To: design team
Subject: tracked robot kit for schools

A regional education authority is tendering for a tracked educational robot kit for programming lessons. The robot has a cat's face that turns to look where it measures. Plan for 3,000 kits a year, used on dry indoor floors.

Pupils build the robot themselves with screwdrivers, hexagon keys and a small spanner, without soldering. Schools will replace worn or broken parts the same way, tracks included.

What it must do:

- Fit a storage compartment 175 mm long, 180 mm wide and 140 mm high, whichever way the head points.
- Weigh no more than 850 g with cells.
- Run at 7.4 V nominal from two 18650 cells that the schools already own. These are 18 to 18.6 mm in diameter and 65 to 70 mm long, and come out for charging without tools.
- Reach 0.25 m/s on a level floor at nominal voltage.
- Follow a line of 20 mm black tape. Nothing but the tracks and their wheels may hang lower than 5 mm, so that it crosses mat edges.
- Measure the distance to obstacles up to 2 m away, and look at least 75 degrees to either side without turning the robot.
- Survive a pupil's hand leaning on the body with 200 N, wherever it lands.
- Survive a blocked track, even if the pupil's program keeps driving.

Add-ons need outlets for 5 V, for two spare motors and for battery voltage. A 5 V add-on must make no contact in the motor or battery outlets, and a motor lead must not enter either supply outlet.

The authority may later order a wheeled version on the same body. Its hobby gearmotors each have two screw holes 17.6 mm apart, so the sides of the body should accept them now.

Please come back with a layout, the loads worked through, and a plain statement of anything that we can't yet promise.

---

**Two motors that don't fit in line**

The load that worries me is the hand. If 200 N lands on the middle of one axle, each of its two wheels takes 100 N. Over a side wall, 47.5 mm out, the nearer wheel takes 200 × 115.5 / 136 = 170 N. Driving is mild by comparison. At 7.4 N of weight and a friction of 0.9, a track carrying the whole robot slips at 0.9 × 7.4 N × 22.8 mm = 0.15 N m.

I choose a 25 mm spur gearmotor of 75:1, rated at 0.29 N m and 150 rpm at 9 V. At 7.4 V that is 123 rpm. A 19-tooth wheel on a 7.5 mm track advances 142.5 mm a turn, so the free speed is 0.29 m/s.

The motor sets the layout. Gearbox and can are 55.5 mm long, and the encoder's shaft end makes it 66.9. With both motors on one axle the body would be about 137 mm wide. Wheels and tracks add 33 mm a side, which makes about 203 mm against the 180 allowed. So I put the left motor in front and the right one behind, each opposite an idler. The body is then 95 mm wide and the robot 161.5 mm over the track pins' heads.

**Body**

Wheels, motors and boards all need flat faces square to each other. One folded sheet gives them in a single piece: 5052-H32 aluminium, 1.5 mm, laser-cut, bent and anodised. At 3,000 a year it needs no forming tool of its own. The corners stay open, so nothing is welded. A flat floor closes the body from below with four flush screws into clinch nuts. It comes off for access to motors and cables.

**Tracks that a school can open**

A one-piece toothed belt would be simpler, but one torn tooth scraps it. I use 41 acetal links a side, joined by steel pins. At 246,000 links a year they are clearly moulded, with the hinge bores formed from the sides. Each pin grips only by a short knurled neck, with an estimated 30 N, so any pin opens the track. A head flat on the link would have to be driven out with a 1 mm punch, from the 9 mm between track and body. So a collar holds each 3 mm head 0.5 mm off the link, and a 2.5 mm flat screwdriver gets under it. Turned on edge, the blade lifts the pin by 2 mm, and the neck is only 1.4 mm long. The pin has 0.2 mm of play in the next link. That link's bore therefore lies 0.1 mm inward. Otherwise a pulled track would run nearly 1 mm long over the half wheel that it wraps.

Eleven links in each straight give a wheelbase of 82.5 mm. The idler's screw sits in a slot with 1.5 mm each way, which takes 3 mm of moulding error or wear out of the loop.

Each wheel is two stamped aluminium plates held 14 mm apart by brass spacers. All eight plates share one outline, and only the centre hole differs. On the drive wheel a brass hexagon coupling passes through the inner plate and carries the torque by its flats, so drive doesn't depend on the centre screw. The idler runs on two flanged ball bearings. Its axle screw clamps their inner rings, a sleeve between them and a spacer to the wall, which leaves the wheel 0.3 mm of end float.

A blocked motor is limited by its bridge to 3 A, or 0.62 N m, and after 0.4 s to 1.5 A, whatever the program does. The track then pulls with 0.62 / 0.0228 = 27 N.

**Where the hand's load goes**

The middle of each wheel stands 20.5 mm outside the wall, so 100 N puts 2.1 N m into it. At the idlers I spread this with a hard 16 mm washer on each side of the sheet. I still estimate about 190 MPa, where the sheet yields at 193. At 170 N it would stay bent. The idler's 5 mm spacer is held by its M3 screw alone. To keep it from tipping on its edge, 100 N × 19 mm / 2.5 mm asks for about 760 N of clamping, which a pupil's tightening may not give.

At the drive wheels the gearmotor's 4 mm shaft carries the load overhung. Where its flat begins, the stress is 100 N × 17.6 mm / 5.2 mm³, about 340 MPa, and at 170 N about 570. The gearbox's output bush has no radial rating that I can rely on. An outboard bearing would cure both, but it would stand in the way of changing the track. So on each side a bar that unscrews with a hexagon key must hold both axles' outer ends, the idler's in a slot. Its foot on the wall, between the wheels, has to be sized for 170 N × 20.5 mm = 3.5 N m of bending and, with the hand over one axle, up to 170 N × 41 mm = 7 N m of twist. I will still test the shafts.

**A head above a motor**

A 9 g servo turns the ultrasonic module and the cat's face. Hung directly in the deck, its foot would reach down to 31.6 mm above the ground, while the front motor's top is at 38. So it hangs in an acrylic plate on 12 mm posts, and its foot only dips into a window in the deck. About 20 g at 20 mm from the axis needs only some 0.002 N m to reach 600 degrees a second in 0.05 s. The servo is rated at 0.05.

The acrylic face has holes for the module's two cans and sticks to rubber rings stretched over them. It needs no screws.

The battery holder sits at the rear, with the controller on spacers between it and the head. The controller lies between two clear panels. The neck stands only 2.8 mm in front of it, too close to pull a plug forward. Two sockets are therefore set back over a bay in the lower panel, and one opens upward.

**Lines, leads and outlets**

Five reflective sensors sit 14.5 mm apart, so a 20 mm tape under the row always covers the middle of at least one. They look through the floor from 5.5 mm above the ground.

Cables cross the deck through an edged window under the controller. The battery pair and the servo's lead run in the 7.7 mm between motors and deck; the motor and line-sensor cables drop between the two motors.

The outlets differ in width and in their contacts. A spare-motor plug has three ways and is nearly 7 mm wide, the 5 V outlet's mouth 4.5 and the battery outlet's 5.0. A 5 V lead has its contacts 1.5 mm apart. Among pins 2 mm apart, each would lie only 0.25 mm off a pin 0.5 mm wide and might touch. So the spare-motor outlets, like the battery outlet, have no pins, only forks behind slots. A spare motor uses the two outer ways, which a two-way battery plug can't reach together. These three outlets take 28 of the 33 mm between the spacers on the board's left edge, so the 5 V outlet has the right edge.

**Building it**

Clinch nuts and soldered boards come ready from the factory. Pupils fit the neck's posts and the battery holder to the open shell, then idlers, motors and drive wheels. Long screws through plain spacers hold the idlers and the controller stack. Hexagon posts there would need a 4.7 mm spanner besides the one for their lock nuts. Two notches in the front flange let the key reach the neck's front screws. Controller stack, neck, plugs and head follow. The tracks are pinned flat in a jig, wrapped round and closed with the last pins. Each idler is drawn out until the top run is straight and its nut tightened. The floor, with the line sensor on it, closes the body before the cells go in.

**Against the brief**

- Size: met. It is 161.5 mm wide and just under 126 high. The axles' bars will widen it and must keep to the 9.2 mm left on each side. The length is about 156 with the head at its worst angle.
- Mass: met by estimate, at about 755 g. Body 160, gearmotors 190, battery 120, wheels and tracks 160, controller and line sensor 55, head 30, posts, screws and cables 40. That leaves 95 g for the axles' bars, the controller's cover and the holder's fuse.
- Cells: met. The holder has 73 mm between dome and spring plate, and a lid that slides off by hand. Plain cells can catch fire when charged after running flat, so the board cuts off all but 20 µA once the pair has been under 6.8 V for 2 s. Neither cell holds more than 4.2 V, so the other then still has at least 2.6. The cut-off is to be tested. Protected cells remain the better choice, as they also open on a short in the holder's leads. Plain ones don't, so the holder still needs a fuse at its plus contact.
- Speed: not yet shown. The free 0.29 m/s is enough as long as each track drags with less than about 5 N, which is still to be measured.
- Line and clearance: clearance met as drawn, with 5.5 mm under the sensors, but only 5.2 when the wheels stand between two pins. That leaves little for tolerances, so the line board needs washers of 1.5 mm instead of 1. Following the tape is to be tested on real floors.
- Looking aside: met, 90 degrees each way. Far to the right, the cheek pushes the head's cable aside.
- Ranging to 2 m: to be tested in a classroom.
- Hand of 200 N: missed over a side wall, where the sheet at an idler would stay bent. Over the middle of an axle it has almost no margin, and the drive shafts, their bushes, and the idlers' spacers and axle screws are to be tested. The controller's thin upper panel, where a hand may well land, fails by the sum: 200 N × 64 mm / 4 on 17.6 mm³ is about 180 MPa. It is polycarbonate, as acrylic would splinter, and yields at about 60. It needs a stiffer cover. I also estimate that one link bears about 250 N, which is little for a load left standing on it.
- Blocked track: to be tested for motor heat and for the gearbox, which takes 0.62 N m for 0.4 s against a rating of 0.29. Unless its maker allows that, the bridges' 3 A limit must come down. Both motors at rated torque draw 3.2 A through a 3.5 A fuse, which is close, so what the fuse holds when warm has to be worked out.
- Outlets: met by the connectors' sizes. A motor plug is about 2 mm too wide for either supply outlet, and a 5 V plug finds no pins in the others. Both are to be tested with the bought connectors. The spare-motor outlets share the two drive motors' bridges, so an added motor runs with its track. I have to ask the authority whether that will do; if not, the board needs two more bridges.
- Hand tools: met. A flat screwdriver opens a track, and one spanner with 5.5 and 4 mm mouths fits the lock nuts and the servo's M2 nuts. The screws suit the listed tools. The grip of the pins' necks is to be tested. The tracks' jig isn't drawn yet and must come with the kits.
- Wheeled version: met for the mounting. Each side wall has two 3.2 mm holes 17.6 mm apart.

**Missing from the model**

The model that follows doesn't have the axles' bars yet, nor the controller's cover, the holder's fuse and the thicker washers. They hold up the robot's release.

design.py (build123d, millimetres) builds the pieces and their assembly, and ends with product, the parts list, where each made piece names the folder of its shop programs. Its other words: bodies: what moves as one, the first standing still; joins: how the copies of a body hold; joints: a tree, each at 0 in the pose drawn; holds_by: the pair that keeps a setting, or hand, or load; loops: pins that close a linkage; couples: gears, screws, belts and cables; rolls: how it runs on the floor; cables: drawn only; order: each copy with the way it comes from, and how far; show: about six seconds of the product at work; along: threaded on before the wire is fixed; yearly: how many are made in a year; spec: the ratings, loads, sizes and flows of such a product; drives: what moves each axis; tools: tool points with their payload; unit: two parts of one bought reducer or screw. Part 1 of 2:

FILE: design.py
"""Tracked educational robot with a panning cat's face. It looks along -y; +x is its left."""
import math

from build123d import *


# Track: 41 links round two equal sprockets
PITCH = 7.5
LINKS = 41
TEETH = 19
LINK_W = 23.2
BARREL_R = 1.7
GROUSER_H = 3.0  # above the pin
GROUSER_TOP = 2.2
GROUSER_W = 18.6  # flat part between the bevelled ends
GROUSER_NOTCH = (3.9, 2, 0.5)  # from the middle, width, depth
KNUCKLE_W = 7.4  # middle knuckle, at the narrow end
EYE_IN, EYE_OUT, EYE_R = 8.8, 10, 1.5  # side eyes at the narrow end, from the middle
HINGE_PLAY = 0.2
PAD_W, PAD_TOP, PAD_END = 11.4, 0.9, 4.7
RIB = 0.8
TREAD_DEPTH = 0.8
HORN_H, HORN_L, HORN_W, HORN_DRAFT = 3.7, 3.6, 2.2, 6
PIN_D, PIN_L, PIN_HEAD_D, PIN_HEAD_H = 1.2, 23.2, 3.0, 0.6  # shank
PIN_COLLAR_D, PIN_COLLAR_H = 2.0, 0.5  # holds the head off the link, so that a screwdriver gets under it
PIN_NECK_D, PIN_NECK_L = 1.3, 1.4  # knurled; it alone grips, with about 30 N, so any pin opens the track
PIN_TIGHT, PIN_FREE, PIN_LEAD_IN = 1.25, 1.4, 0.2  # bores at the wide and the narrow end
FREE_AT = PITCH - (PIN_FREE - PIN_D) / 2  # the free bore lies inward by its play, so that a pulled track has the sprocket's pitch
FOLD_IN, FOLD_OUT = 44, 20  # as far as a hinge folds
STEP = 360 / TEETH
PITCH_R = PITCH / 2 / math.sin(math.radians(STEP / 2))
RUN = (LINKS - TEETH) // 2  # links in each straight
WHEELBASE = PITCH * RUN
TAKE_UP = 1.5  # each way in the idler's slot: it takes 3 of moulding error or wear out of the loop
AXLE_Z = PITCH_R + GROUSER_H

# Shell and floor
SHEET, BEND_R = 1.5, 2.5
BODY_W, BODY_L = 95, 135
FLOOR_Z, DECK_Z = 10, 47.5
FLOOR_L, FLOOR_R = 137, 2
LIP = 15  # return flange under each end wall
DRIVER_WAY = 6.5  # notches in the front flange, under the neck's screws
FLOOR_SCREW_X, FLOOR_SCREW_Y = 25, 58  # flush screws into clinch nuts
M3_CLEAR, M2_CLEAR, CLINCH_HOLE = 3.2, 2.2, 4.2
FLOOR_HOLE, COUNTERSINK, FLAT_SCREW_L = 3.4, 5.3, 6
SPARE_D = 3
DECK_SPARES = [(x, y) for x in (-30, 30) for y in (-49.5, -39.5)]
CABLE_WINDOW = (44, 32, 6)  # under the controller: length, width, corner
EDGING_T, EDGING_LIP = 0.7, 1.5  # keeps the cables off its edge
REAR_PITCH, REAR_ROWS = 8, (20.8, 37.8)
SIDE_Z = 26.8  # mounting holes for the wheeled version's motors
SIDE_SLOT = (-8.3, 8.5, 5.2)  # y, length, width
SIDE_HOLES = [(2.7, 8.8, 3.2), (2.7, -8.8, 3.2), (12, 0, 4), (23.7, 0, 12)]  # y, height over SIDE_Z, diameter
NOSE_Z, NOSE_D = 29.2, 7.8
SMILE_EYE = (9.1, 33.3, 4.6)  # x, z, diameter
BROW = (4, 38, 1.6, 1.5)  # half span, z of the ends, rise, width
SMILE = (12.6, 29.6, 9.5, 2)  # half span, z of the ends, sag, width
OUTER_R = BEND_R + SHEET
WALL_FOOT = FLOOR_Z + SHEET

# Wheels
TIP_R, ROOT_R = 24.3, 21.05
TOOTH_BASE, TOOTH_TIP, TOOTH_R = 4.4, 1.7, 0.7
WINDOW_IN, WINDOW_OUT, WINDOW_R, SPOKE_W = 9, 17.8, 2, 5.6
BOLT_R = 9.3
INDEX_R, INDEX_D, INDEX_ANGLE = 18.6, 1.2, 117  # lines up the teeth of a pair
HEX_AF = 4.7  # all brass posts
SPACER_L = 14
AXLE_SPACER_D, AXLE_SPACER_L = 5, 10  # touches only the bearing's inner ring
AXLE_WASHER_D, AXLE_WASHER_T = 16, 1.5  # one on each side of the wall, which then stays elastic under 100 N on the idler
BEARING_D, BEARING_W, FLANGE_D, FLANGE_W = 7, 3, 8.1, 0.8  # F683ZZ; the flanges lie between the plates
SEAT_LEAD_IN = 0.2  # the seats are reamed 7 H7, a sliding fit
END_FLOAT = 0.3  # of the wheel on the outer rings: the axle screw clamps inner rings, sleeve and axle spacer to the wall but no outer ring, whatever the wheel spacers' length
SLEEVE_D, SLEEVE_L = 4.8, SPACER_L - 2 * FLANGE_W - END_FLOAT
COUPLING_AF, COUPLING_L = 8, 25.5
COUPLING_BORE, COUPLING_THREAD = 12.5, 6.5  # depths
PILOT_D, PILOT_DEPTH, TAP_DRILL = 3.8, 13.2, 2.5
SET_SCREW_AT = 4.5  # from the coupling's inner end; the wall gives 2 of thread, which bears five times a stalled motor's push
HEX_PLAY = 0.2
CHAMFER = 0.4
COUPLING_CORNER = COUPLING_AF / 2 / math.cos(math.radians(30))
COUPLING_BEVEL = 0.7
WHEEL_X = BODY_W / 2 + AXLE_WASHER_T + AXLE_SPACER_L + BEARING_W + SLEEVE_L / 2
WHEEL_TURN = {"left drive": 5, "left idler": 7, "right drive": 14, "right idler": 11}  # teeth by which each stands turned

# Gearmotor of 25 mm with a 370 motor
GEARBOX_D, GEARBOX_L, CAN_D, CAN_L = 25, 23, 24.4, 32.5
BOSS_D, BOSS_H, MOTOR_HOLES, MOTOR_THREAD = 7, 2.5, 17, 4.5
SHAFT_D, SHAFT_FLAT, SHAFT_L, FLAT_L = 4, 3.5, 14.5, 10
SHAFT_INSIDE = 12
ROTOR_D, ROTOR_TAIL, MAGNET_D, MAGNET_H = 2, 10, 13, 3
ENCODER_GAP, ENCODER_TAB = 1.4, 14
RATIO = 75
MOTOR_BACK = -GEARBOX_L - CAN_L

# Micro servo, its plate and the head
ACRYLIC = 3
SERVO_Y = -46.3  # middle of the case and the plate
SERVO_L, SERVO_W, SERVO_UP, SERVO_DOWN = 22.5, 12.2, 6.8, 15.9
EARS_L, EARS_T, EAR_HOLES = 32, 2.5, 27.8
SERVO_AXIS = 5.4  # ahead of the case's middle
COLLAR_D, COLLAR_H, GEAR_COVER_D, GEAR_COVER_AT = 11.6, 4, 5.6, 6
SPLINE_D, SPLINE_H, SPLINE_TEETH = 4.8, 4, 20
LEAD_Z = -11.7
HORN_HUB, HORN_REACH, HORN_T, HORN_TOP = 7, 17, 1.5, 16.3
HORN_HOLES = (6.5, 9, 11.5, 14)
ADAPTER_SCREWS = [(side * x, 0) for side in (-1, 1) for x in HORN_HOLES[::2]]  # four, as the arms are thin
SERVO_PLAY = 0.3
PLATE_W, PLATE_L, PLATE_R = 32, 35, 3
POST_X, POST_Y, POST_L = 26, 18.5, 12
PCB = 1.6
ADAPTER_W, ADAPTER_L, ADAPTER_R = 35, 33, 4
ADAPTER_ACCESS, ADAPTER_SCREW = 4.5, 1.6
HEADER_PITCH, HEADER_PIN, HEADER_Y, HEADER_H = 2.54, 0.64, -10, 8.5
HEADER_PINS = [((k - 1.5) * HEADER_PITCH, HEADER_Y + row * HEADER_PITCH / 2) for row in (1, -1) for k in range(4)]
HEADER_DRILL, HEADER_TAIL, HEADER_DEPTH = 1, 3.4, 6
HEAD_SOCKET_Y = 11
MODULE_W, MODULE_H, MODULE_Y = 45, 20, -15.2  # HC-SR04; y of its front face from the pan axis
CAN_EYE_D, CAN_EYE_L, EYES = 16, 12, 26
CRYSTAL = (9.8, 3.6, 3.5, 7.7)  # length, width, height, above the eyes
EYE_Z = 99
EAR_TIP, EAR_ROOT, EAR_ROOT_R = (15.2, 26.7), (7.3, 14), 4.5  # x, and height over the eyes
CHEEK, JAW, CHIN = (27.7, -7.1), (24, -17.5), -28.9
WHISKERS, WHISKER_W, WHISKER_ANGLE = [(17.8, -13), (16.3, -18.8)], 2.7, 20
CAT_NOSE = (6, 3.6, -12)  # length, width, height
CAT_LIP = [(0, -18.8), (4.5, -19.9), (8.3, -18)]
CAT_LINE = 1.8
EYE_BORE = CAN_EYE_D + 0.5  # clears the HC-SR04's cans, which vary by 0.2 in size and 0.3 in spacing
EYE_RING_D, EYE_RING_BORE, EYE_RING_T = 19, 15, 1.5  # self-adhesive rubber behind each eye: the face's stop, and about 10 N of grip on the cans
FACE_Y = MODULE_Y - EYE_RING_T  # its back, from the pan axis
PAN = -9
PLATE_Z = DECK_Z + POST_L
SERVO_Z = PLATE_Z + ACRYLIC
PAN_Y = SERVO_Y - SERVO_AXIS
ADAPTER_Z = SERVO_Z + HORN_TOP
PIN_ROW = ADAPTER_Z + PCB + HEADER_H + 1.25 - EYE_Z  # the module's pins, from the eyes

# Controller
BOARD_W, BOARD_L, BOARD_R, BOARD_Y = 71, 47, 3.5, -2.5
STACK_X, STACK_Y = 64, 40
PANEL, NYLON_L, NYLON_D = 1.5, 6, 7
SWITCH_AT, SWITCH_BODY, SWITCH_TRAVEL = (11, 0), (12, 6, 5), 2.4
KNOB, KNOB_H = 2.8, 12.5
BUTTONS = [(20.5, 5.3), (20.5, -5.3)]  # program and reset; their stems stand 0.5 out of the upper panel
BUTTON_W, BUTTON_BODY, BUTTON_H, BUTTON_D, BUTTON_TRAVEL, BUTTON_HOLE = 6, 3.5, 8, 3.5, 0.25, 4.3
BUTTON_SPAN, BUTTON_LEGS = 9, 4.5
LOWER_Z = DECK_Z + NYLON_L
BOARD_Z = LOWER_Z + PANEL + NYLON_L
UPPER_Z = BOARD_Z + PCB + NYLON_L

# JST PH plugs and surface-mounted sockets; the motors' are TE HPI, which has the same outline
PH_PITCH, PH_H, PH_DEPTH, PH_ENDS = 2, 5.5, 6, 3.9
PLUG_H, PLUG_IN, PLUG_OUT, PLUG_ENDS, PLUG_KEY = 3.6, 5, 1.8, 1.2, 2
PH_PIN = 0.5
POWER_PITCH, POWER_PIN = 3, 1  # BT2.0 for the battery; its housing has the two-way PH's outline
# Outlets for add-ons: JST ZE for 5 V, Molex CLIK-Mate 2.0 with two ways for the battery rail and with three for a spare motor, which uses the outer two
ZE_BODY, ZE_MOUTH, ZE_PITCH = (7.5, 7.5, 5.8), 4.5, 1.5  # width, depth and height; the mouth's width
CLIK_BODY, CLIK_MOUTH, CLIK_PITCH = (8, 7, 5.8), 5, 2
GRIP = 0.04  # of a socket on its plug or pin
PLUG_PULL = PLUG_IN + 0.5  # free before every mouth
# The neck stands 2.8 before the board. Sockets behind it are set back over a bay in the lower panel, or open upward
SET_BACK, BAY_W, UPRIGHT_BACK, PANEL_PLAY = 7.5, 25, 2.3, 0.6
# Controller sockets: piece, ways, x and y of the mouth (of the front face, if upright), turn from facing forward, on top
SOCKETS = {
    "battery": ("Battery socket", 2, -BOARD_W / 2, -11, -90, False),
    "left motor": ("Six-way socket", 6, BOARD_W / 2, -8.2, 90, False),
    "right motor": ("Six-way socket", 6, BOARD_W / 2, 8.2, 90, False),
    "line": ("Seven-way socket", 7, 0, BOARD_L / 2 - 3, 180, True),
    "5 V out": ("Five-volt outlet", 2, -BOARD_W / 2, 0, -90, True),
    **{name: (piece, ways, BOARD_W / 2, 10.5 * (k - 1), 90, True) for k, (name, piece, ways) in enumerate((
        ("left spare", "Motor outlet", 3), ("right spare", "Motor outlet", 3), ("battery out", "Battery outlet", 2)))},
    **{name: ("Three-way socket", 3, x, -BOARD_L / 2, 0, True) for name, x in (("servo", 22.8), ("port 1", 12.5), ("port 3", -10.4))},
    "port 2": ("Upright socket", 3, 1, UPRIGHT_BACK - BOARD_L / 2, 180, True),
    **{name: ("Four-way socket", 4, side * 21.5, -BOARD_L / 2, 0, False) for name, side in (("I2C", -1), ("port 4", 1))},
    **{name: ("Four-way socket", 4, side * 6.2, SET_BACK - BOARD_L / 2, 0, False) for name, side in (("UART", -1), ("ultrasonic", 1))},
}

# Line sensor: five TCRT5000 look through the floor
LINE_W, LINE_L, LINE_R, LINE_Y = 70, 21, 2, -24
SENSORS, SENSOR_PITCH, SENSOR_Y = 5, 14.5, -28
SENSOR = (5.8, 10.2, 7)
SENSOR_LEADS, SENSOR_HOOKS, SENSOR_PEG = (2.54, 5.5), 3.8, (-2.45, -4.65)  # the TCRT5000's pattern in the board
SENSOR_DRILL, SENSOR_HOOK_HOLE = 1, 2.5
SENSOR_PLAY = 0.8
LINE_SCREW_X, LINE_SCREW_Y, LINE_WASHER = 21.75, -19, 1
LINE_Z = WALL_FOOT + LINE_WASHER

# Battery box for two 18650 cells
BOX_L, BOX_W, BOX_H, BOX_R, BOX_WALL = 89, 42, 22, 1.5, 1.2
BOX_SEAM = 14
BOX_SCREWS = 50
CELL_D, CELL_L, CELL_APART, CELL_X = 18.6, 69, 19.4, 3  # 18650 with its protection circuit
SPRING_L, CONTACT_W, CONTACT_T, CONTACT_LIP = 4, 10, 0.5, 0.6
DOME_D, DOME_H = 5, 1.2  # on the plus contact: it stands out past the lips to the flat cap of a plain 18650, 18 x 65
BOX_SWITCH, BOX_SWITCH_TRAVEL = (-8.2, 11.4, 6.4, 4.4), 2.8  # y, z, window length and height
BOX_LATCH = (1.2, 6.6, 4.2)  # y, width, length
BOX_HOOK, BOX_PIP, BOX_PLAY, KNOB_FOOT = 1.2, 0.55, 0.15, 1.5
BOX_TONGUE = (11, 2.6, 18.6)  # width, height, z
BOX_GRIP = (37, 8, 5, 1.4)  # ribs for the thumb on the lid: x, length, number, pitch
BOX_LEAD = (13, 6, 3.2)  # y, z, diameter
BOX_Y = BODY_L / 2 - BOX_W / 2

LOW = (Align.CENTER, Align.CENTER, Align.MIN)
HIGH = (Align.CENTER, Align.CENTER, Align.MAX)


def polar(radius, angle):
    return radius * math.cos(math.radians(angle)), radius * math.sin(math.radians(angle))


def corners(across, along, y=0):
    return [(i * across / 2, y + j * along / 2) for i in (-1, 1) for j in (-1, 1)]


def sensor_places():
    return [((k - (SENSORS - 1) / 2) * SENSOR_PITCH, SENSOR_Y) for k in range(SENSORS)]


FLOOR_SCREWS = corners(2 * FLOOR_SCREW_X, 2 * FLOOR_SCREW_Y)
LINE_SCREWS = [(side * LINE_SCREW_X, LINE_SCREW_Y) for side in (-1, 1)]
BATTERY_SCREWS = [(side * BOX_SCREWS / 2, BOX_Y) for side in (-1, 1)]


# ---------------------------------------------------------------- shell and floor

def deck_openings():
    """In x and y."""
    with BuildSketch() as openings:
        with Locations(*corners(POST_X, POST_Y, SERVO_Y), *corners(STACK_X, STACK_Y, BOARD_Y)):
            Circle(M3_CLEAR / 2)
        with Locations(*BATTERY_SCREWS):
            Circle(CLINCH_HOLE / 2)
        with Locations(*DECK_SPARES):
            Circle(SPARE_D / 2)
        with Locations((0, BOARD_Y)):
            RectangleRounded(*CABLE_WINDOW)
        with Locations((0, SERVO_Y)):  # the servo's foot, with a notch for its lead
            RectangleRounded(SERVO_W + 1, SERVO_L + 1, 1)
            with Locations((0, -SERVO_L / 2)):
                RectangleRounded(6, 6, 1)
    return openings.sketch


def front_openings():
    """The smiling face, in x and z."""
    with BuildSketch() as openings:
        with Locations((0, NOSE_Z)):
            Circle(NOSE_D / 2)
        for x in (-SMILE_EYE[0], SMILE_EYE[0]):
            with Locations((x, SMILE_EYE[1])):
                Circle(SMILE_EYE[2] / 2)
            SlotArc(Edge.make_three_point_arc((x - BROW[0], BROW[1]), (x, BROW[1] + BROW[2]), (x + BROW[0], BROW[1])), BROW[3])
        SlotArc(Edge.make_three_point_arc((-SMILE[0], SMILE[1]), (0, SMILE[1] - SMILE[2]), (SMILE[0], SMILE[1])), SMILE[3])
    return openings.sketch


def rear_openings():
    """In x and z."""
    with BuildSketch() as openings:
        with Locations(*[(k * REAR_PITCH, z) for k in (-1, 0, 1) for z in REAR_ROWS]):
            Circle(SPARE_D / 2)
    return openings.sketch


def side_openings(side):
    """In y and z. The left wall (side 1) has its motor in front, the right one behind."""
    with BuildSketch() as openings:
        with Locations((-side * WHEELBASE / 2, AXLE_Z)):
            Circle(BOSS_D / 2 + 0.15)
            with GridLocations(MOTOR_HOLES, 0, 2, 1):
                Circle(M3_CLEAR / 2)
        with Locations((side * WHEELBASE / 2, AXLE_Z)):
            SlotCenterToCenter(2 * TAKE_UP, M3_CLEAR)
        with Locations((SIDE_SLOT[0], SIDE_Z)):
            SlotOverall(*SIDE_SLOT[1:])
        for y, z, d in SIDE_HOLES:
            with Locations((y, SIDE_Z + z)):
                Circle(d / 2)
    return openings.sketch


def flange_openings(end):
    """In x and y, for the front (end -1) or the rear return flange."""
    with BuildSketch() as openings:
        with Locations(*[(x, y) for x, y in FLOOR_SCREWS if y * end > 0]):
            Circle(CLINCH_HOLE / 2)
        if end < 0:
            with Locations((0, SERVO_Y - POST_Y / 2 + DRIVER_WAY / 2)), GridLocations(POST_X, 0, 2, 1):
                SlotCenterToCenter(DRIVER_WAY, DRIVER_WAY, rotation=90)
    return openings.sketch


def make_shell():
    height = DECK_Z - WALL_FOOT
    with BuildPart() as shell:
        with BuildSketch(Plane.XZ):  # deck and side walls
            with Locations((0, DECK_Z - height)):
                RectangleRounded(BODY_W, 2 * height, OUTER_R)
                RectangleRounded(BODY_W - 2 * SHEET, 2 * (height - SHEET), BEND_R, mode=Mode.SUBTRACT)
                Rectangle(BODY_W, height, align=(Align.CENTER, Align.MAX), mode=Mode.SUBTRACT)
        extrude(amount=BODY_L / 2 - OUTER_R, both=True)
        with BuildSketch(Plane.YZ):  # end walls and their return flanges
            with Locations((0, DECK_Z - height / 2)):
                RectangleRounded(BODY_L, height, OUTER_R)
                RectangleRounded(BODY_L - 2 * SHEET, height - 2 * SHEET, BEND_R, mode=Mode.SUBTRACT)
                Rectangle(BODY_L - 2 * LIP, height, align=(Align.CENTER, Align.MAX), mode=Mode.SUBTRACT)
        extrude(amount=BODY_W / 2 - OUTER_R, both=True)
        for plane, openings in (
            (Plane.XY.offset(DECK_Z), deck_openings()),
            (Plane.XZ.offset(BODY_L / 2), front_openings()),
            (Plane.XZ.offset(-BODY_L / 2), rear_openings()),
            (Plane.YZ.offset(BODY_W / 2), side_openings(1)),
            (Plane.YZ.offset(-BODY_W / 2), side_openings(-1)),
        ):
            extrude(plane * openings, amount=SHEET, both=True, mode=Mode.SUBTRACT)
        for end in (-1, 1):
            extrude(Plane.XY.offset(WALL_FOOT) * flange_openings(end), amount=SHEET, mode=Mode.SUBTRACT)
    return shell.part


def floor_outline():
    with BuildSketch() as outline:
        RectangleRounded(BODY_W, FLOOR_L, FLOOR_R)
        with Locations(*FLOOR_SCREWS, *LINE_SCREWS):
            Circle(FLOOR_HOLE / 2, mode=Mode.SUBTRACT)
        with Locations(*sensor_places()):
            RectangleRounded(SENSOR[0] + SENSOR_PLAY, SENSOR[1] + SENSOR_PLAY, 0.8, mode=Mode.SUBTRACT)
    return outline.sketch


def make_floor():
    with BuildPart() as floor:
        extrude(floor_outline(), amount=SHEET)
        with Locations(*[Pos(x, y) * Rot(X=180) for x, y in FLOOR_SCREWS]):
            CounterSinkHole(FLOOR_HOLE / 2, COUNTERSINK / 2, counter_sink_angle=90)
    return floor.part


# ---------------------------------------------------------------- wheels and tracks

def tooth_corners():
    """The four corners of each tooth, anticlockwise; one tooth stands on +x."""
    base = math.degrees(math.asin(TOOTH_BASE / 2 / ROOT_R))
    tip = math.degrees(math.atan(TOOTH_TIP / 2 / TIP_R))
    reach = math.hypot(TIP_R, TOOTH_TIP / 2)
    return [polar(r, k * STEP + a) for k in range(TEETH) for r, a in ((ROOT_R, -base), (reach, -tip), (reach, tip), (ROOT_R, base))]


def sprocket_outline():
    """Teeth, three windows, three screw holes and the index hole: the same in all eight plates."""
    with BuildSketch() as windows:
        Circle(WINDOW_OUT)
        Circle(WINDOW_IN, mode=Mode.SUBTRACT)
        with PolarLocations(TIP_R / 2, 3):
            Rectangle(TIP_R, SPOKE_W, mode=Mode.SUBTRACT)
        fillet(windows.vertices(), WINDOW_R)
    with BuildSketch() as outline:
        Polygon(*tooth_corners(), align=None)
        fillet(outline.vertices(), TOOTH_R)
        add(windows.sketch, mode=Mode.SUBTRACT)
        with PolarLocations(BOLT_R, 3):
            Circle(M3_CLEAR / 2, mode=Mode.SUBTRACT)
        with Locations(polar(INDEX_R, INDEX_ANGLE)):
            Circle(INDEX_D / 2, mode=Mode.SUBTRACT)
    return outline.sketch


def make_outer_drive_plate():
    with BuildPart() as plate:
        extrude(sprocket_outline(), amount=SHEET)
        Hole(M3_CLEAR / 2)
    return plate.part


def make_inner_drive_plate():
    with BuildPart() as plate:
        extrude(sprocket_outline(), amount=SHEET)
        with BuildSketch():  # takes the torque from the coupling's hexagon
            RegularPolygon((COUPLING_AF + HEX_PLAY) / 2, 6, major_radius=False, rotation=30)
        extrude(amount=SHEET, mode=Mode.SUBTRACT)
    return plate.part


def make_idler_plate():
    with BuildPart() as plate:
        extrude(sprocket_outline(), amount=SHEET)
        Hole(BEARING_D / 2)  # seat of an F683ZZ
        chamfer(plate.edges(Select.LAST).filter_by(GeomType.CIRCLE), SEAT_LEAD_IN)
    return plate.part


def make_coupling():
    corner, bevel = COUPLING_CORNER, COUPLING_BEVEL
    with BuildPart() as coupling:
        with BuildSketch():
            RegularPolygon(COUPLING_AF / 2, 6, major_radius=False)
        extrude(amount=COUPLING_L)
        with BuildSketch(Plane.XZ):  # the bore takes the motor's 4 mm shaft; M3 in the other end
            Polygon(
                (SHAFT_D / 2 + CHAMFER, 0), (corner - bevel, 0), (corner + 0.1, bevel + 0.1), (corner + 0.1, COUPLING_L - bevel - 0.1),
                (corner - bevel, COUPLING_L), (1.7, COUPLING_L), (1.5, COUPLING_L - 0.2), (1.5, COUPLING_L - COUPLING_THREAD),
                (TAP_DRILL / 2, COUPLING_L - COUPLING_THREAD), (TAP_DRILL / 2, PILOT_DEPTH + 0.4), (PILOT_D / 2, PILOT_DEPTH), (PILOT_D / 2, COUPLING_BORE),
                (SHAFT_D / 2, COUPLING_BORE), (SHAFT_D / 2, CHAMFER), align=None)
        revolve(axis=Axis.Z, mode=Mode.INTERSECT)
        with BuildSketch(Plane.XZ):  # M3 for the set screw
            with Locations((0, SET_SCREW_AT)):
                Circle(1.5)
        extrude(amount=-COUPLING_AF, mode=Mode.SUBTRACT)
    return coupling.part


def make_bearing_sleeve():
    with BuildPart() as sleeve:
        Cylinder(SLEEVE_D / 2, SLEEVE_L, align=LOW)
        chamfer(sleeve.edges().filter_by(GeomType.CIRCLE), CHAMFER / 2)
        Hole(M3_CLEAR / 2)
    return sleeve.part


def make_track_link():
    """x across, y from the wide end's pin to the narrow end's, z outward."""
    half, clear = LINK_W / 2, BARREL_R + HINGE_PLAY
    fork = KNUCKLE_W / 2 + HINGE_PLAY
    with BuildSketch(Plane.YZ) as knuckle:
        Circle(BARREL_R)
        Polygon((BARREL_R, 0), (GROUSER_TOP / 2, GROUSER_H), (-GROUSER_TOP / 2, GROUSER_H), (-BARREL_R, 0), align=None)
    with BuildPart() as side_bar:
        with BuildSketch(Plane.YZ):
            Polygon((0, -BARREL_R), (PITCH, -EYE_R), (PITCH, 0.3), (PITCH - clear, 0.3), (0, 2), align=None)
            with Locations((PITCH, 0)):
                Circle(EYE_R)
        extrude(amount=half)
        with BuildSketch():
            Polygon((half, 0), (half, 0.8), (EYE_OUT, PITCH - clear), (EYE_OUT, PITCH + EYE_R), (EYE_IN, PITCH + EYE_R),
                    (EYE_IN, PITCH - clear), (EYE_OUT + HINGE_PLAY, clear), (EYE_OUT + HINGE_PLAY, 0), align=None)
        extrude(amount=GROUSER_H, both=True, mode=Mode.INTERSECT)
    with BuildPart() as link:
        extrude(knuckle.sketch, amount=half)
        with Locations(((EYE_IN + EYE_OUT) / 2, 0, EYE_R + HINGE_PLAY)):  # room for the next link's eye, under the grouser
            Box(EYE_OUT - EYE_IN + 2 * HINGE_PLAY, 2 * clear, 2 * GROUSER_H, align=HIGH, mode=Mode.SUBTRACT)
        add(side_bar.part)
        with BuildSketch(Plane.XZ):  # bevelled end of the grouser
            Polygon((GROUSER_W / 2, GROUSER_H), (half, 1.3), (half, GROUSER_H), align=None)
        extrude(amount=clear, both=True, mode=Mode.SUBTRACT)
        extrude(Pos(0, PITCH) * knuckle.sketch, amount=KNUCKLE_W / 2)
        with BuildSketch(Plane.XY.offset(-BARREL_R)):  # pad between the teeth's windows
            Polygon((0, 0), (PAD_W / 2, 0), (PAD_W / 2, PITCH - clear), (PAD_W / 2 - RIB, PITCH - clear),
                    (PAD_W / 2 - RIB, PAD_END), (1.6, PAD_END), (1.8, PITCH), (0, PITCH), align=None)
        extrude(amount=BARREL_R + PAD_TOP)
        with BuildSketch():  # fork for the next link's knuckle
            RectangleRounded(2 * fork, 2 * clear, 2 * HINGE_PLAY)
        extrude(amount=GROUSER_H, both=True, mode=Mode.SUBTRACT)
        with BuildSketch(Plane.XY.offset(PAD_TOP)):  # tread pockets
            Polygon((2.1, clear + RIB), (PAD_W / 2 - RIB, clear + RIB), (PAD_W / 2 - RIB, PAD_END), (1.6, PAD_END), align=None)
            Polygon((0, clear + RIB), (1.3, clear + RIB), (0.7, PITCH - clear - 0.4), (0, PITCH - clear - 0.4), align=None)
        extrude(amount=-TREAD_DEPTH, mode=Mode.SUBTRACT)
        with Locations((GROUSER_NOTCH[0], PITCH / 2, GROUSER_H)):
            Box(GROUSER_NOTCH[1], 2 * PITCH, GROUSER_NOTCH[2], align=HIGH, mode=Mode.SUBTRACT)
        with Locations(Plane.YZ.offset(half)):
            Cone(PIN_TIGHT / 2, PIN_TIGHT / 2 + PIN_LEAD_IN, PIN_LEAD_IN, align=HIGH, mode=Mode.SUBTRACT)
        mirror(about=Plane.YZ)
        with BuildSketch(Plane((0, clear + HORN_L / 2, -BARREL_R), x_dir=(1, 0, 0), z_dir=(0, 0, -1))):  # guide horn
            Rectangle(HORN_W, HORN_L)
        extrude(amount=HORN_H, taper=HORN_DRAFT)
        with BuildSketch(Plane.YZ):
            Circle(PIN_TIGHT / 2)
            with Locations((FREE_AT, 0)):
                Circle(PIN_FREE / 2)
        extrude(amount=half, both=True, mode=Mode.SUBTRACT)
    return link.part


def pin_profile():
    """Radius and height, from the pointed tip to the head."""
    top = PIN_COLLAR_H + PIN_HEAD_H
    return [(0, -PIN_L), (PIN_D / 2 - 0.2, -PIN_L), (PIN_D / 2, 0.5 - PIN_L), (PIN_D / 2, -PIN_NECK_L), (PIN_NECK_D / 2, 0.15 - PIN_NECK_L),
            (PIN_NECK_D / 2, 0), (PIN_COLLAR_D / 2, 0), (PIN_COLLAR_D / 2, PIN_COLLAR_H), (PIN_HEAD_D / 2, PIN_COLLAR_H),
            (PIN_HEAD_D / 2, top - 0.25), (PIN_HEAD_D / 2 - 0.25, top), (0, top)]


def make_track_pin():
    with BuildPart() as pin:
        with BuildSketch(Plane.XZ):
            Polygon(*pin_profile(), align=None)
        revolve(axis=Axis.Z)
    return pin.part


def track_pins(advance=0):
    """y and z of the pins: backward along the ground, up round the rear wheel, forward on top. advance is in pitches."""
    pins = []
    for k in range(LINKS):
        half, along = divmod(k + advance + 0.5, LINKS / 2)
        straight, sense = min(int(along), RUN), (-1) ** int(half)
        y, z = polar(PITCH_R, (along - 0.5 - straight) * STEP - 90)
        pins.append((sense * (y + straight * PITCH - WHEELBASE / 2), AXLE_Z + sense * z))
    return pins


def link_places(side):
    pins = track_pins()
    return [Plane((side * WHEEL_X, y, z), x_dir=(-1, 0, 0), z_dir=(0, v - z, y - u)).location for (y, z), (u, v) in zip(pins, pins[1:] + pins[:1])]


def pin_places(side):
    return [Plane((side * (WHEEL_X + LINK_W / 2), y, z), z_dir=(side, 0, 0)).location for y, z in track_pins()]


# ---------------------------------------------------------------- acrylic and boards

def make_cat_face():
    """Lies flat, with the point between the eyes at the origin."""
    with BuildPart() as face:
        with BuildSketch() as outline:
            with BuildLine():
                chin = TangentArc((0, CHIN), JAW, tangent=(1, 0))
                cheek = TangentArc(JAW, CHEEK, tangent=chin % 1)
                TangentArc(CHEEK, EAR_TIP, tangent=cheek % 1)
                Polyline(EAR_TIP, EAR_ROOT, (0, EAR_ROOT[1]), (0, CHIN))
            make_face()
            fillet(outline.vertices().sort_by_distance(EAR_ROOT)[0], EAR_ROOT_R)
            fillet(outline.vertices().sort_by_distance(EAR_TIP)[0], 0.4)
            with Locations((EYES / 2, 0)):
                Circle(EYE_BORE / 2, mode=Mode.SUBTRACT)
            for start in WHISKERS:
                with Locations(Pos(start) * Rot(Z=WHISKER_ANGLE) * Pos(EYES / 2, 0)):
                    SlotCenterToCenter(EYES, WHISKER_W, mode=Mode.SUBTRACT)
            SlotArc(Edge.make_three_point_arc(*CAT_LIP), CAT_LINE, mode=Mode.SUBTRACT)
            mirror(about=Plane.YZ)
            with Locations((0, CRYSTAL[3])):
                SlotOverall(CRYSTAL[0] + 0.5, CRYSTAL[1] + 0.5, mode=Mode.SUBTRACT)
            with Locations((0, CAT_NOSE[2])):
                SlotOverall(*CAT_NOSE[:2], mode=Mode.SUBTRACT)
                Rectangle(CAT_LINE, CAT_NOSE[2] - CAT_LIP[0][1], align=(Align.CENTER, Align.MAX), mode=Mode.SUBTRACT)
        extrude(amount=ACRYLIC)
    return face.part


def make_eye_ring():
    with BuildPart() as ring:
        Cylinder(EYE_RING_D / 2, EYE_RING_T, align=LOW)
        Hole(EYE_RING_BORE / 2)
    return ring.part


def make_servo_plate():
    with BuildPart() as plate:
        with BuildSketch():
            RectangleRounded(PLATE_W, PLATE_L, PLATE_R)
            RectangleRounded(SERVO_W + SERVO_PLAY, SERVO_L + SERVO_PLAY, 0.5, mode=Mode.SUBTRACT)  # window for a 9 g servo
            with GridLocations(POST_X, POST_Y, 2, 2):
                Circle(M3_CLEAR / 2, mode=Mode.SUBTRACT)
            with GridLocations(0, EAR_HOLES, 1, 2):
                Circle(M2_CLEAR / 2, mode=Mode.SUBTRACT)
        extrude(amount=ACRYLIC)
    return plate.part


def controller_outline():
    with BuildSketch() as outline:
        RectangleRounded(BOARD_W, BOARD_L, BOARD_R)
        with GridLocations(STACK_X, STACK_Y, 2, 2):
            Circle(M3_CLEAR / 2, mode=Mode.SUBTRACT)
    return outline.sketch


def make_lower_panel():
    with BuildPart() as panel:
        with BuildSketch():
            add(controller_outline())
            with Locations((0, -BOARD_L / 2)):  # the set-back sockets' plugs come up through it
                RectangleRounded(BAY_W, 2 * SET_BACK + PANEL_PLAY, 1, mode=Mode.SUBTRACT)
        extrude(amount=PANEL)
    return panel.part


def make_upper_panel():
    with BuildPart() as panel:
        with BuildSketch():
            add(controller_outline())
            with Locations(SWITCH_AT):
                RectangleRounded(KNOB + SWITCH_TRAVEL + 1.4, KNOB + 1.4, 0.8, mode=Mode.SUBTRACT)
            with Locations(*BUTTONS):
                Circle(BUTTON_HOLE / 2, mode=Mode.SUBTRACT)
            _, ways, x, y, *_ = SOCKETS["port 2"]
            with Locations((x, y + PH_H / 2)):
                RectangleRounded(ways * PH_PITCH + PH_ENDS + PANEL_PLAY, PH_H + PANEL_PLAY, 0.5, mode=Mode.SUBTRACT)
            _, ways, x, y, *_ = SOCKETS["line"]
            with Locations((x, BOARD_L / 2)):  # the line sensor's plug lifts out here, before the battery box
                RectangleRounded(ways * PH_PITCH + PH_ENDS, BOARD_L - 2 * y, 1, mode=Mode.SUBTRACT)
        extrude(amount=PANEL)
    return panel.part


def make_controller_board():
    with BuildPart() as board:
        extrude(controller_outline(), amount=PCB)
    return board.part


def make_adapter_board():
    with BuildPart() as board:
        with BuildSketch():
            RectangleRounded(ADAPTER_W, ADAPTER_L, ADAPTER_R)
            Circle(ADAPTER_ACCESS / 2, mode=Mode.SUBTRACT)  # way to the horn's screw
            with Locations(*ADAPTER_SCREWS):
                Circle(ADAPTER_SCREW / 2, mode=Mode.SUBTRACT)
            with Locations(*HEADER_PINS):
                Circle(HEADER_DRILL / 2, mode=Mode.SUBTRACT)
        extrude(amount=PCB)
    return board.part


def make_line_board():
    with BuildPart() as board:
        with BuildSketch():
            RectangleRounded(LINE_W, LINE_L, LINE_R)
            with Locations(*[(x, y - LINE_Y) for x, y in LINE_SCREWS]):
                Circle(M3_CLEAR / 2, mode=Mode.SUBTRACT)
            with Locations(*[(x, y - LINE_Y) for x, y in sensor_places()]):
                with GridLocations(SENSOR_HOOKS, 0, 2, 1):
                    Circle(SENSOR_HOOK_HOLE / 2, mode=Mode.SUBTRACT)
                with Locations(SENSOR_PEG, *corners(*SENSOR_LEADS)):
                    Circle(SENSOR_DRILL / 2, mode=Mode.SUBTRACT)
        extrude(amount=PCB)
    return board.part


# ---------------------------------------------------------------- standard parts

def shank(d, length):
    with BuildPart() as rod:
        Cylinder(d / 2, length, align=HIGH)
        chamfer(rod.edges().sort_by(Axis.Z)[0], 0.12 * d)
    return rod.part


def make_cap_screw(length):
    """ISO 4762 M3."""
    with BuildPart() as screw:
        Cylinder(2.75, 3, align=LOW)
        chamfer(screw.edges().sort_by(Axis.Z)[-1], 0.3)
        with BuildSketch(Plane.XY.offset(3)):
            RegularPolygon(1.25, 6, major_radius=False)
        extrude(amount=-1.65, mode=Mode.SUBTRACT)
        add(shank(3, length))
    return screw.part


def make_pan_screw(d, length, head_d, head_h):
    """Cross-recessed, as ISO 7045."""
    with BuildPart() as screw:
        Cylinder(head_d / 2, head_h, align=LOW)
        fillet(screw.edges().sort_by(Axis.Z)[-1], 0.55 * head_h)
        with Locations((0, 0, head_h)):
            for turn in (0, 90):
                Box(0.5 * head_d, 0.12 * head_d, 0.6 * head_h, rotation=(0, 0, turn), align=HIGH, mode=Mode.SUBTRACT)
        add(shank(d, length))
    return screw.part


def make_flat_screw():
    """M3 with a small countersunk head, whose top is z = 0."""
    with BuildPart() as screw:
        Cone(1.5, COUNTERSINK / 2, COUNTERSINK / 2 - 1.5, align=HIGH)
        add(shank(3, FLAT_SCREW_L))
        for turn in (0, 90):
            Box(2.6, 0.6, 1, rotation=(0, 0, turn), align=HIGH, mode=Mode.SUBTRACT)
    return screw.part


def make_set_screw():
    """ISO 4026 M3 x 3."""
    with BuildPart() as screw:
        add(shank(3, 3))
        with BuildSketch():
            RegularPolygon(0.75, 6, major_radius=False)
        extrude(amount=-1.2, mode=Mode.SUBTRACT)
    return screw.part


def make_hexagon(d, across, height):
    """A nut, or a post that is tapped through."""
    with BuildPart() as nut:
        with BuildSketch():
            RegularPolygon(across / 2, 6, major_radius=False)
            Circle(d / 2, mode=Mode.SUBTRACT)
        extrude(amount=height)
    return nut.part


def make_lock_nut():
    """ISO 10511 M3."""
    with BuildPart() as nut:
        add(make_hexagon(3, 5.5, 2.4))
        Cylinder(2.6, 4, align=LOW)
        fillet(nut.edges().sort_by(Axis.Z)[-1], 0.4)
        Hole(1.5)
    return nut.part


def make_edging():
    """A U-shaped strip, as it lies round the cable window."""
    length, width, radius = CABLE_WINDOW
    with BuildPart() as edging:
        with BuildSketch():
            RectangleRounded(length + 2 * EDGING_LIP, width + 2 * EDGING_LIP, radius + EDGING_LIP)
            RectangleRounded(length - 2 * EDGING_T, width - 2 * EDGING_T, radius - EDGING_T, mode=Mode.SUBTRACT)
        extrude(amount=SHEET / 2 + EDGING_T, both=True)
        with BuildSketch():
            Rectangle(2 * length, 2 * width)
            RectangleRounded(*CABLE_WINDOW, mode=Mode.SUBTRACT)
        extrude(amount=SHEET / 2, both=True, mode=Mode.SUBTRACT)
    return edging.part


def make_clinch_nut():
    with BuildPart() as nut:
        Cylinder(3.15, 1.5, align=LOW)
        Cylinder(CLINCH_HOLE / 2, 0.9, align=HIGH)
        Hole(1.5)
    return nut.part


def make_spacer(d, length):
    with BuildPart() as spacer:
        Cylinder(d / 2, length, align=LOW)
        Hole(M3_CLEAR / 2)
    return spacer.part


def make_bearing_inner_ring():
    with BuildPart() as ring:
        Cylinder(2.15, BEARING_W, align=LOW)
        Hole(1.5)
    return ring.part


def make_bearing_outer_ring():
    with BuildPart() as ring:
        Cylinder(BEARING_D / 2, BEARING_W, align=LOW)
        Cylinder(FLANGE_D / 2, FLANGE_W, align=LOW)
        Hole(2.2)
        with Locations((0, 0, 0), (0, 0, BEARING_W)):  # the shields lie below the faces
            Cylinder(2.95, 0.6, mode=Mode.SUBTRACT)
    return ring.part


def make_socket(ways, pitch=PH_PITCH, pin=PH_PIN):
    """Lies on z = 0 with its mouth on y = 0, open toward -y."""
    with BuildPart() as socket:
        Box(ways * PH_PITCH + PH_ENDS, PH_DEPTH, PH_H, align=(Align.CENTER, Align.MIN, Align.MIN))
        with Locations((0, PLUG_IN / 2, PH_H / 2)):
            Box(ways * PH_PITCH + PLUG_ENDS - GRIP, PLUG_IN, PLUG_H - GRIP, mode=Mode.SUBTRACT)
            Box(PLUG_KEY + 0.2, PLUG_IN, PH_H, align=LOW, mode=Mode.SUBTRACT)
        with BuildSketch(Plane.XZ.offset(-PLUG_IN)):
            with Locations((0, PH_H / 2)), GridLocations(pitch, 0, ways, 1):
                Rectangle(pin, pin)
        extrude(amount=3.4)
    return socket.part


def make_upright_socket(ways):
    """With a closed keyway, a slit on each side of it, and a recess for the holding tab in each end."""
    with BuildPart() as socket:
        add(make_socket(ways))
        with Locations((0, PH_DEPTH, PH_H / 2)), GridLocations(ways * PH_PITCH + PH_ENDS, 0, 2, 1):
            Box(1.2, 4.4, 2.6, align=(Align.CENTER, Align.MAX, Align.CENTER), mode=Mode.SUBTRACT)
        with Locations((0, 0, PH_H)):
            Box(2 * PLUG_KEY, PLUG_IN, 0.3, align=(Align.CENTER, Align.MIN, Align.MAX))
            with Locations((0, PH_DEPTH)), GridLocations(ways * PH_PITCH, 0, 2, 1):
                Box(0.8, 4.4, PH_H / 4, align=(Align.CENTER, Align.MAX, Align.MAX), mode=Mode.SUBTRACT)
    return socket.part


def outlet_housing(body, mouth):
    """Lies as the other sockets do."""
    with BuildPart() as housing:
        Box(*body, align=(Align.CENTER, Align.MIN, Align.MIN))
        with Locations((0, PLUG_IN / 2, PH_H / 2)):
            Box(mouth, PLUG_IN, PLUG_H, mode=Mode.SUBTRACT)
            Box(PLUG_KEY + 0.2, PLUG_IN, PH_H, align=LOW, mode=Mode.SUBTRACT)
    return housing.part


def make_five_volt_outlet():
    with BuildPart() as outlet:
        add(outlet_housing(ZE_BODY, ZE_MOUTH))
        with BuildSketch(Plane.XZ.offset(-PLUG_IN)):
            with Locations((0, PH_H / 2)), GridLocations(ZE_PITCH, 0, 2, 1):
                Rectangle(PH_PIN, PH_PIN)
        extrude(amount=3.4)
    return outlet.part


def make_clik_outlet(ways):
    """It has no pins: the plug's blades go into forks behind the slots."""
    wider = (ways - 2) * CLIK_PITCH
    with BuildPart() as outlet:
        add(outlet_housing((CLIK_BODY[0] + wider, *CLIK_BODY[1:]), CLIK_MOUTH + wider))
        with BuildSketch(Plane.XZ.offset(-PLUG_IN)):
            with Locations((0, PH_H / 2)), GridLocations(CLIK_PITCH, 0, ways, 1):
                Rectangle(PH_PIN, PLUG_H / 2)
        extrude(amount=-1.5, mode=Mode.SUBTRACT)
    return outlet.part


def make_plug(ways, pitch=PH_PITCH, pin=PH_PIN):
    """As it sits in its socket."""
    with BuildPart() as plug:
        with Locations((0, PLUG_IN / 2, PH_H / 2)):
            Box(ways * PH_PITCH + PLUG_ENDS, PLUG_IN, PLUG_H)
            Box(PLUG_KEY, PLUG_IN, PLUG_H / 2 + 0.6, align=LOW)
        with Locations((0, -PLUG_OUT / 2, PH_H / 2)):
            Box(ways * PH_PITCH + PLUG_ENDS + 0.6, PLUG_OUT, PLUG_H + 0.9)
        for y, size, depth in ((PLUG_IN, pin, 3.6), (1 - PLUG_OUT, 1.5, 1)):  # for the pins and for the wires
            with BuildSketch(Plane.XZ.offset(-y)):
                with Locations((0, PH_H / 2)), GridLocations(pitch, 0, ways, 1):
                    Rectangle(size, size)
            extrude(amount=depth, mode=Mode.SUBTRACT)
    return plug.part


def make_header_socket():
    with BuildPart() as socket:
        Box(4 * HEADER_PITCH + 0.4, 2 * HEADER_PITCH, HEADER_H, align=LOW)
        with Locations((0, 0, HEADER_H)), GridLocations(HEADER_PITCH, HEADER_PITCH, 4, 2):
            Box(HEADER_PIN - GRIP, HEADER_PIN - GRIP, HEADER_H, align=HIGH, mode=Mode.SUBTRACT)
    return socket.part


def make_header_tail():
    with BuildPart() as tail:
        with Locations((0, 0, -HEADER_TAIL)):
            Box(HEADER_PIN - GRIP, HEADER_PIN - GRIP, HEADER_TAIL + HEADER_H - HEADER_DEPTH, align=LOW)
    return tail.part

def make_power_switch():
    with BuildPart() as switch:
        Box(*SWITCH_BODY, align=LOW)
        with Locations((0, 0, SWITCH_BODY[2])):
            Box(KNOB + SWITCH_TRAVEL, KNOB + 0.1, 2, align=HIGH, mode=Mode.SUBTRACT)
    return switch.part


def make_power_knob():
    with BuildPart() as knob:
        with Locations((0, 0, KNOB_H)):
            Box(KNOB, KNOB, KNOB_H - SWITCH_BODY[2] + 2, align=HIGH)
        chamfer(knob.edges().group_by(Axis.Z)[-1], 0.2)
    return knob.part


def make_button_body():
    """Tact switch; its terminals lie along y."""
    with BuildPart() as body:
        Box(BUTTON_W, BUTTON_W, BUTTON_BODY, align=LOW)
        with GridLocations(BUTTON_LEGS, 0, 2, 1):
            Box(0.7, BUTTON_SPAN, 0.3, align=LOW)
        with Locations((0, 0, BUTTON_BODY)):
            Hole(BUTTON_D / 2 + 0.05, 1.5 + BUTTON_TRAVEL)
            with GridLocations(BUTTON_LEGS, BUTTON_LEGS, 2, 2):
                Cylinder(0.4, 0.2, align=LOW)
    return body.part


def make_button_stem():
    with BuildPart() as stem:
        with Locations((0, 0, BUTTON_H)):
            Cylinder(BUTTON_D / 2, BUTTON_H - BUTTON_BODY + 1.5, align=HIGH)
        chamfer(stem.edges().sort_by(Axis.Z)[-1], 0.15)
    return stem.part


def make_line_sensor():
    """TCRT5000, looking down from z = 0. Its corners are cut at the lamp's end."""
    with BuildPart() as sensor:
        Box(*SENSOR, align=HIGH)
        chamfer(sensor.edges().filter_by(Axis.Z).group_by(Axis.Y)[-1], 1)
        with BuildSketch(Plane.XZ):  # hooks
            with Locations((SENSOR_HOOKS / 2, 0)):
                Polygon((-0.4, 0), (0.4, 0), (0.4, PCB + 0.1), (1, PCB + 0.1), (0.2, 3), (-0.4, 3), align=None)
            mirror(about=Plane.YZ)
        extrude(amount=0.6, both=True)
        with Locations(SENSOR_PEG):
            Cylinder(0.4, 1, align=LOW)
        with GridLocations(*SENSOR_LEADS, 2, 2):
            Box(0.5, 0.5, 3.5, align=LOW)
        with Locations((0, 0, -SENSOR[2])), GridLocations(0, 4.4, 1, 2):
            Cylinder(1.9, 1.8, align=LOW, mode=Mode.SUBTRACT)
            with Locations((0, 0, 1.8)):
                Sphere(1.5)
    return sensor.part


# ---------------------------------------------------------------- gearmotor: the mounting face is z = 0

def make_gearmotor():
    with BuildPart() as motor:
        Cylinder(GEARBOX_D / 2, GEARBOX_L, align=HIGH)
        with Locations((0, 0, -GEARBOX_L)):
            Cylinder(CAN_D / 2, CAN_L, align=HIGH)
        fillet(motor.edges().sort_by(Axis.Z)[0], 0.6)
        Cylinder(BOSS_D / 2, BOSS_H, align=LOW)
        chamfer(motor.edges().sort_by(Axis.Z)[-1], 0.3)
        with Locations((0, 0, MOTOR_BACK)):
            Cylinder(3.2, ENCODER_GAP, align=HIGH)
            with GridLocations(0, MOTOR_HOLES, 1, 2):  # terminals
                Box(2, 0.6, ENCODER_GAP, align=HIGH)
        with Locations((0, 0, BOSS_H)):
            Hole(SHAFT_D / 2 + 0.02, BOSS_H + SHAFT_INSIDE)
        Hole(ROTOR_D / 2 + 0.02)
        with GridLocations(MOTOR_HOLES, 0, 2, 1):
            Cylinder(1.5, MOTOR_THREAD, align=HIGH, mode=Mode.SUBTRACT)
    return motor.part


def make_motor_shaft():
    with BuildPart() as shaft:
        with Locations((0, 0, SHAFT_L)):
            Cylinder(SHAFT_D / 2 - 0.01, SHAFT_L + SHAFT_INSIDE, align=HIGH)
            chamfer(shaft.edges().sort_by(Axis.Z)[-1], 0.3)
        with Locations((SHAFT_FLAT, 0, SHAFT_L)):
            Box(SHAFT_D, SHAFT_D, FLAT_L, align=HIGH, mode=Mode.SUBTRACT)
    return shaft.part


def make_motor_rotor():
    """Its shaft, with the encoder's magnet ring on the tail."""
    tail = MOTOR_BACK - ENCODER_GAP - ROTOR_TAIL
    with BuildPart() as rotor:
        with Locations((0, 0, tail)):
            Cylinder(ROTOR_D / 2, -SHAFT_INSIDE - 0.2 - tail, align=LOW)
        with Locations((0, 0, tail + ROTOR_TAIL - PCB - 2.2)):
            Cylinder(MAGNET_D / 2, MAGNET_H, align=HIGH)
    return rotor.part


def make_encoder_board():
    with BuildPart() as board:
        with BuildSketch():
            Circle(CAN_D / 2)
            Rectangle(ENCODER_TAB, 17, align=(Align.MIN, Align.CENTER))
            Circle(ROTOR_D, mode=Mode.SUBTRACT)
        extrude(amount=-PCB)
        with PolarLocations(MAGNET_D / 2 - 1, 2, 135, 180):  # Hall sensors
            Box(3, 4, PCB + 1.5, align=HIGH)
    return board.part


# ---------------------------------------------------------------- servo: the ears' underside is z = 0, the output is the z axis

def make_servo_case():
    with BuildPart() as case:
        with BuildSketch(Plane.XY.offset(-SERVO_DOWN)):
            with Locations((0, SERVO_AXIS)):
                RectangleRounded(SERVO_W, SERVO_L, 0.7)
        extrude(amount=SERVO_DOWN + SERVO_UP)
        for z in (-SERVO_DOWN + 3.6, -1):  # seams between foot, middle and lid
            with BuildSketch(Plane.XY.offset(z)):
                with Locations((0, SERVO_AXIS)):
                    Rectangle(SERVO_W + 1, SERVO_L + 1)
                    RectangleRounded(SERVO_W - 0.4, SERVO_L - 0.4, 0.5, mode=Mode.SUBTRACT)
            extrude(amount=0.25, mode=Mode.SUBTRACT)
        with BuildSketch():
            with Locations((0, SERVO_AXIS)):
                RectangleRounded(SERVO_W, EARS_L, 0.7)
                with GridLocations(0, EAR_HOLES, 1, 2):
                    Circle(M2_CLEAR / 2, mode=Mode.SUBTRACT)
        extrude(amount=EARS_T)
        with BuildSketch(Plane.XY.offset(SERVO_UP)):
            Circle(COLLAR_D / 2)
            with Locations((0, GEAR_COVER_AT)):
                Circle(GEAR_COVER_D / 2)
        extrude(amount=COLLAR_H)
        with Locations((0, 0, SERVO_UP + COLLAR_H)):
            Hole(SPLINE_D / 2 + 0.05, COLLAR_H)
        with Locations((0, SERVO_AXIS - SERVO_L / 2, LEAD_Z - 1.5)):  # where the lead comes out
            Box(4.4, 4, 5.4, mode=Mode.SUBTRACT)
    return case.part


def spline_outline():
    with BuildSketch() as outline:
        Polygon(*[polar(SPLINE_D / 2 - 0.25 * (k % 2), 180 * k / SPLINE_TEETH) for k in range(2 * SPLINE_TEETH)], align=None)
    return outline.sketch


def make_servo_output():
    collar = SERVO_UP + COLLAR_H
    with BuildPart() as output:
        with Locations((0, 0, SERVO_UP)):
            Cylinder(SPLINE_D / 2, COLLAR_H + 1, align=LOW)
        extrude(Plane.XY.offset(collar + 1) * spline_outline(), amount=SPLINE_H - 1.5)
        with Locations((0, 0, collar + SPLINE_H - 0.5)):
            Hole(1, 4.5)
    return output.part


def make_servo_horn():
    foot = SERVO_UP + COLLAR_H + 1.4
    with BuildPart() as horn:
        with BuildSketch(Plane.XY.offset(HORN_TOP)):
            Polygon((HORN_REACH - 2, -2), (HORN_REACH - 2, 2), (0, 2.9), (2 - HORN_REACH, 2), (2 - HORN_REACH, -2), (0, -2.9), align=None)
            with GridLocations(2 * (HORN_REACH - 2), 0, 2, 1):
                Circle(2)
            with Locations(*[(side * x, 0) for side in (-1, 1) for x in HORN_HOLES]):
                Circle(0.55, mode=Mode.SUBTRACT)
        extrude(amount=-HORN_T)
        with Locations((0, 0, foot)):
            Cylinder(HORN_HUB / 2, HORN_TOP - foot, align=LOW)
        extrude(Plane.XY.offset(foot) * spline_outline(), amount=SPLINE_H - 1.9, mode=Mode.SUBTRACT)
        with Locations((0, 0, HORN_TOP)):
            CounterBoreHole(M2_CLEAR / 2, 2.3, 1)
    return horn.part


# ---------------------------------------------------------------- ultrasonic module: its front is z = 0, y is up

def make_module_board():
    with BuildPart() as board:
        with BuildSketch():
            Rectangle(MODULE_W, MODULE_H)
            with GridLocations(MODULE_W - 3.6, MODULE_H - 3.4, 2, 2):
                Circle(0.9, mode=Mode.SUBTRACT)
            with Locations((0, PIN_ROW)), GridLocations(HEADER_PITCH, 0, 4, 1):
                Rectangle(HEADER_PIN, HEADER_PIN, mode=Mode.SUBTRACT)
        extrude(amount=-PCB)
    return board.part


def make_transducer():
    with BuildPart() as can:
        Cylinder(CAN_EYE_D / 2, CAN_EYE_L, align=LOW)
        fillet(can.edges().sort_by(Axis.Z)[-1], 0.5)
        with Locations((0, 0, CAN_EYE_L)):
            Hole(CAN_EYE_D / 2 - 1.5, 1.2)
    return can.part


def make_transducer_mesh():
    with BuildPart() as mesh:
        Cylinder(CAN_EYE_D / 2 - 1.5, 0.6, align=LOW)
        with Locations((0, 0, 0.6)):
            for turn in (45, 135):
                with Locations(*[Rot(Z=turn) * Pos(k * 1.2, 0) for k in range(-4, 5)]):
                    Box(0.4, CAN_EYE_D, 0.3, mode=Mode.SUBTRACT)
    return mesh.part


def make_crystal():
    with BuildPart() as crystal:
        with BuildSketch():
            SlotOverall(*CRYSTAL[:2])
        extrude(amount=CRYSTAL[2])
        fillet(crystal.edges().group_by(Axis.Z)[-1], 0.4)
    return crystal.part


def make_module_chip():
    """SO-14."""
    with BuildPart() as chip:
        Box(8.7, 3.9, 1.6, align=HIGH)
        with GridLocations(1.27, 0, 7, 1):
            Box(0.45, 6, 0.6, align=HIGH)
    return chip.part


def make_module_resistor():
    with BuildPart() as resistor:
        Box(2, 1, 0.6, align=HIGH)
    return resistor.part


def make_module_solder():
    with BuildPart() as solder:
        Cone(0.4, 1.1, 1, align=HIGH)
        fillet(solder.edges().sort_by(Axis.Z)[0], 0.3)
    return solder.part


def make_module_strip():
    with BuildPart() as strip:
        Box(4 * HEADER_PITCH, 2.5, 2.5, align=HIGH)
        with GridLocations(HEADER_PITCH, 0, 4, 1):
            Box(HEADER_PIN, HEADER_PIN, 2.5, align=HIGH, mode=Mode.SUBTRACT)
    return strip.part


def make_module_pin():
    """Soldered in the board, and bent down into the rear row of the adapter's socket."""
    back = MODULE_Y - HEADER_Y - HEADER_PITCH / 2
    with BuildPart() as pin:
        with Locations((0, 0, back - HEADER_PIN / 2)):
            Box(HEADER_PIN, HEADER_PIN, HEADER_PIN / 2 - back, align=LOW)
        with Locations((0, HEADER_PIN / 2, back)):
            Box(HEADER_PIN, HEADER_DEPTH + 1.25 + HEADER_PIN / 2, HEADER_PIN, align=(Align.CENTER, Align.MAX, Align.CENTER))
    return pin.part


# ---------------------------------------------------------------- battery box: its underside is z = 0

CELL_Z = BOX_WALL + CELL_D / 2
CELL_ROOM = CELL_L + SPRING_L + DOME_H + 2 * CONTACT_T


def box_walls():
    with BuildPart() as walls:
        Box(BOX_L, BOX_W, BOX_H, align=LOW)
        fillet(walls.edges(), BOX_R)
        with Locations((0, 0, BOX_H / 2)):
            Box(BOX_L - 2 * BOX_WALL, BOX_W - 2 * BOX_WALL, BOX_H - 2 * BOX_WALL, mode=Mode.SUBTRACT)
    return walls.part


def lid_room(play):
    """All above the seam but the left end wall; a tongue in that wall, and a latch in the right one."""
    with BuildPart() as room:
        with Locations((-BOX_R - play, 0, BOX_SEAM + play)):
            Box(BOX_L, BOX_W, BOX_H, align=LOW)
        with Locations((BOX_L / 2, 0, BOX_TONGUE[2])):
            Box(6, BOX_TONGUE[0] - 2 * play, BOX_TONGUE[1] - 2 * play)
        with Locations((-BOX_L / 2, BOX_LATCH[0], BOX_SEAM)):
            Box(2 * BOX_WALL, BOX_LATCH[1] - 2 * play, 2 * (BOX_LATCH[2] - play))
    return room.part


def cell_ribs(z, height):
    """Two saddles under or over the cells."""
    with BuildPart() as ribs:
        with Locations((CELL_X, 0, z)), GridLocations(CELL_L / 2, 0, 2, 1):
            Box(BOX_WALL, BOX_W - 2 * BOX_WALL, height, align=LOW)
        with Locations((CELL_X, 0, CELL_Z)), GridLocations(0, CELL_APART, 1, 2):
            Cylinder(CELL_D / 2 + 0.05, CELL_L, rotation=(0, 90, 0), mode=Mode.SUBTRACT)
    return ribs.part


def lid_pips(play):
    """On the inner half of the case's rim; the lid clicks over them as it slides shut."""
    with BuildPart() as pips:
        with Locations((0, 0, BOX_SEAM)), GridLocations(0, BOX_W - BOX_WALL / 2 - BOX_WALL, 1, 2):
            Cylinder(BOX_PIP + play, BOX_WALL / 2 + 2 * play, rotation=(90, 0, 0))
    return pips.part
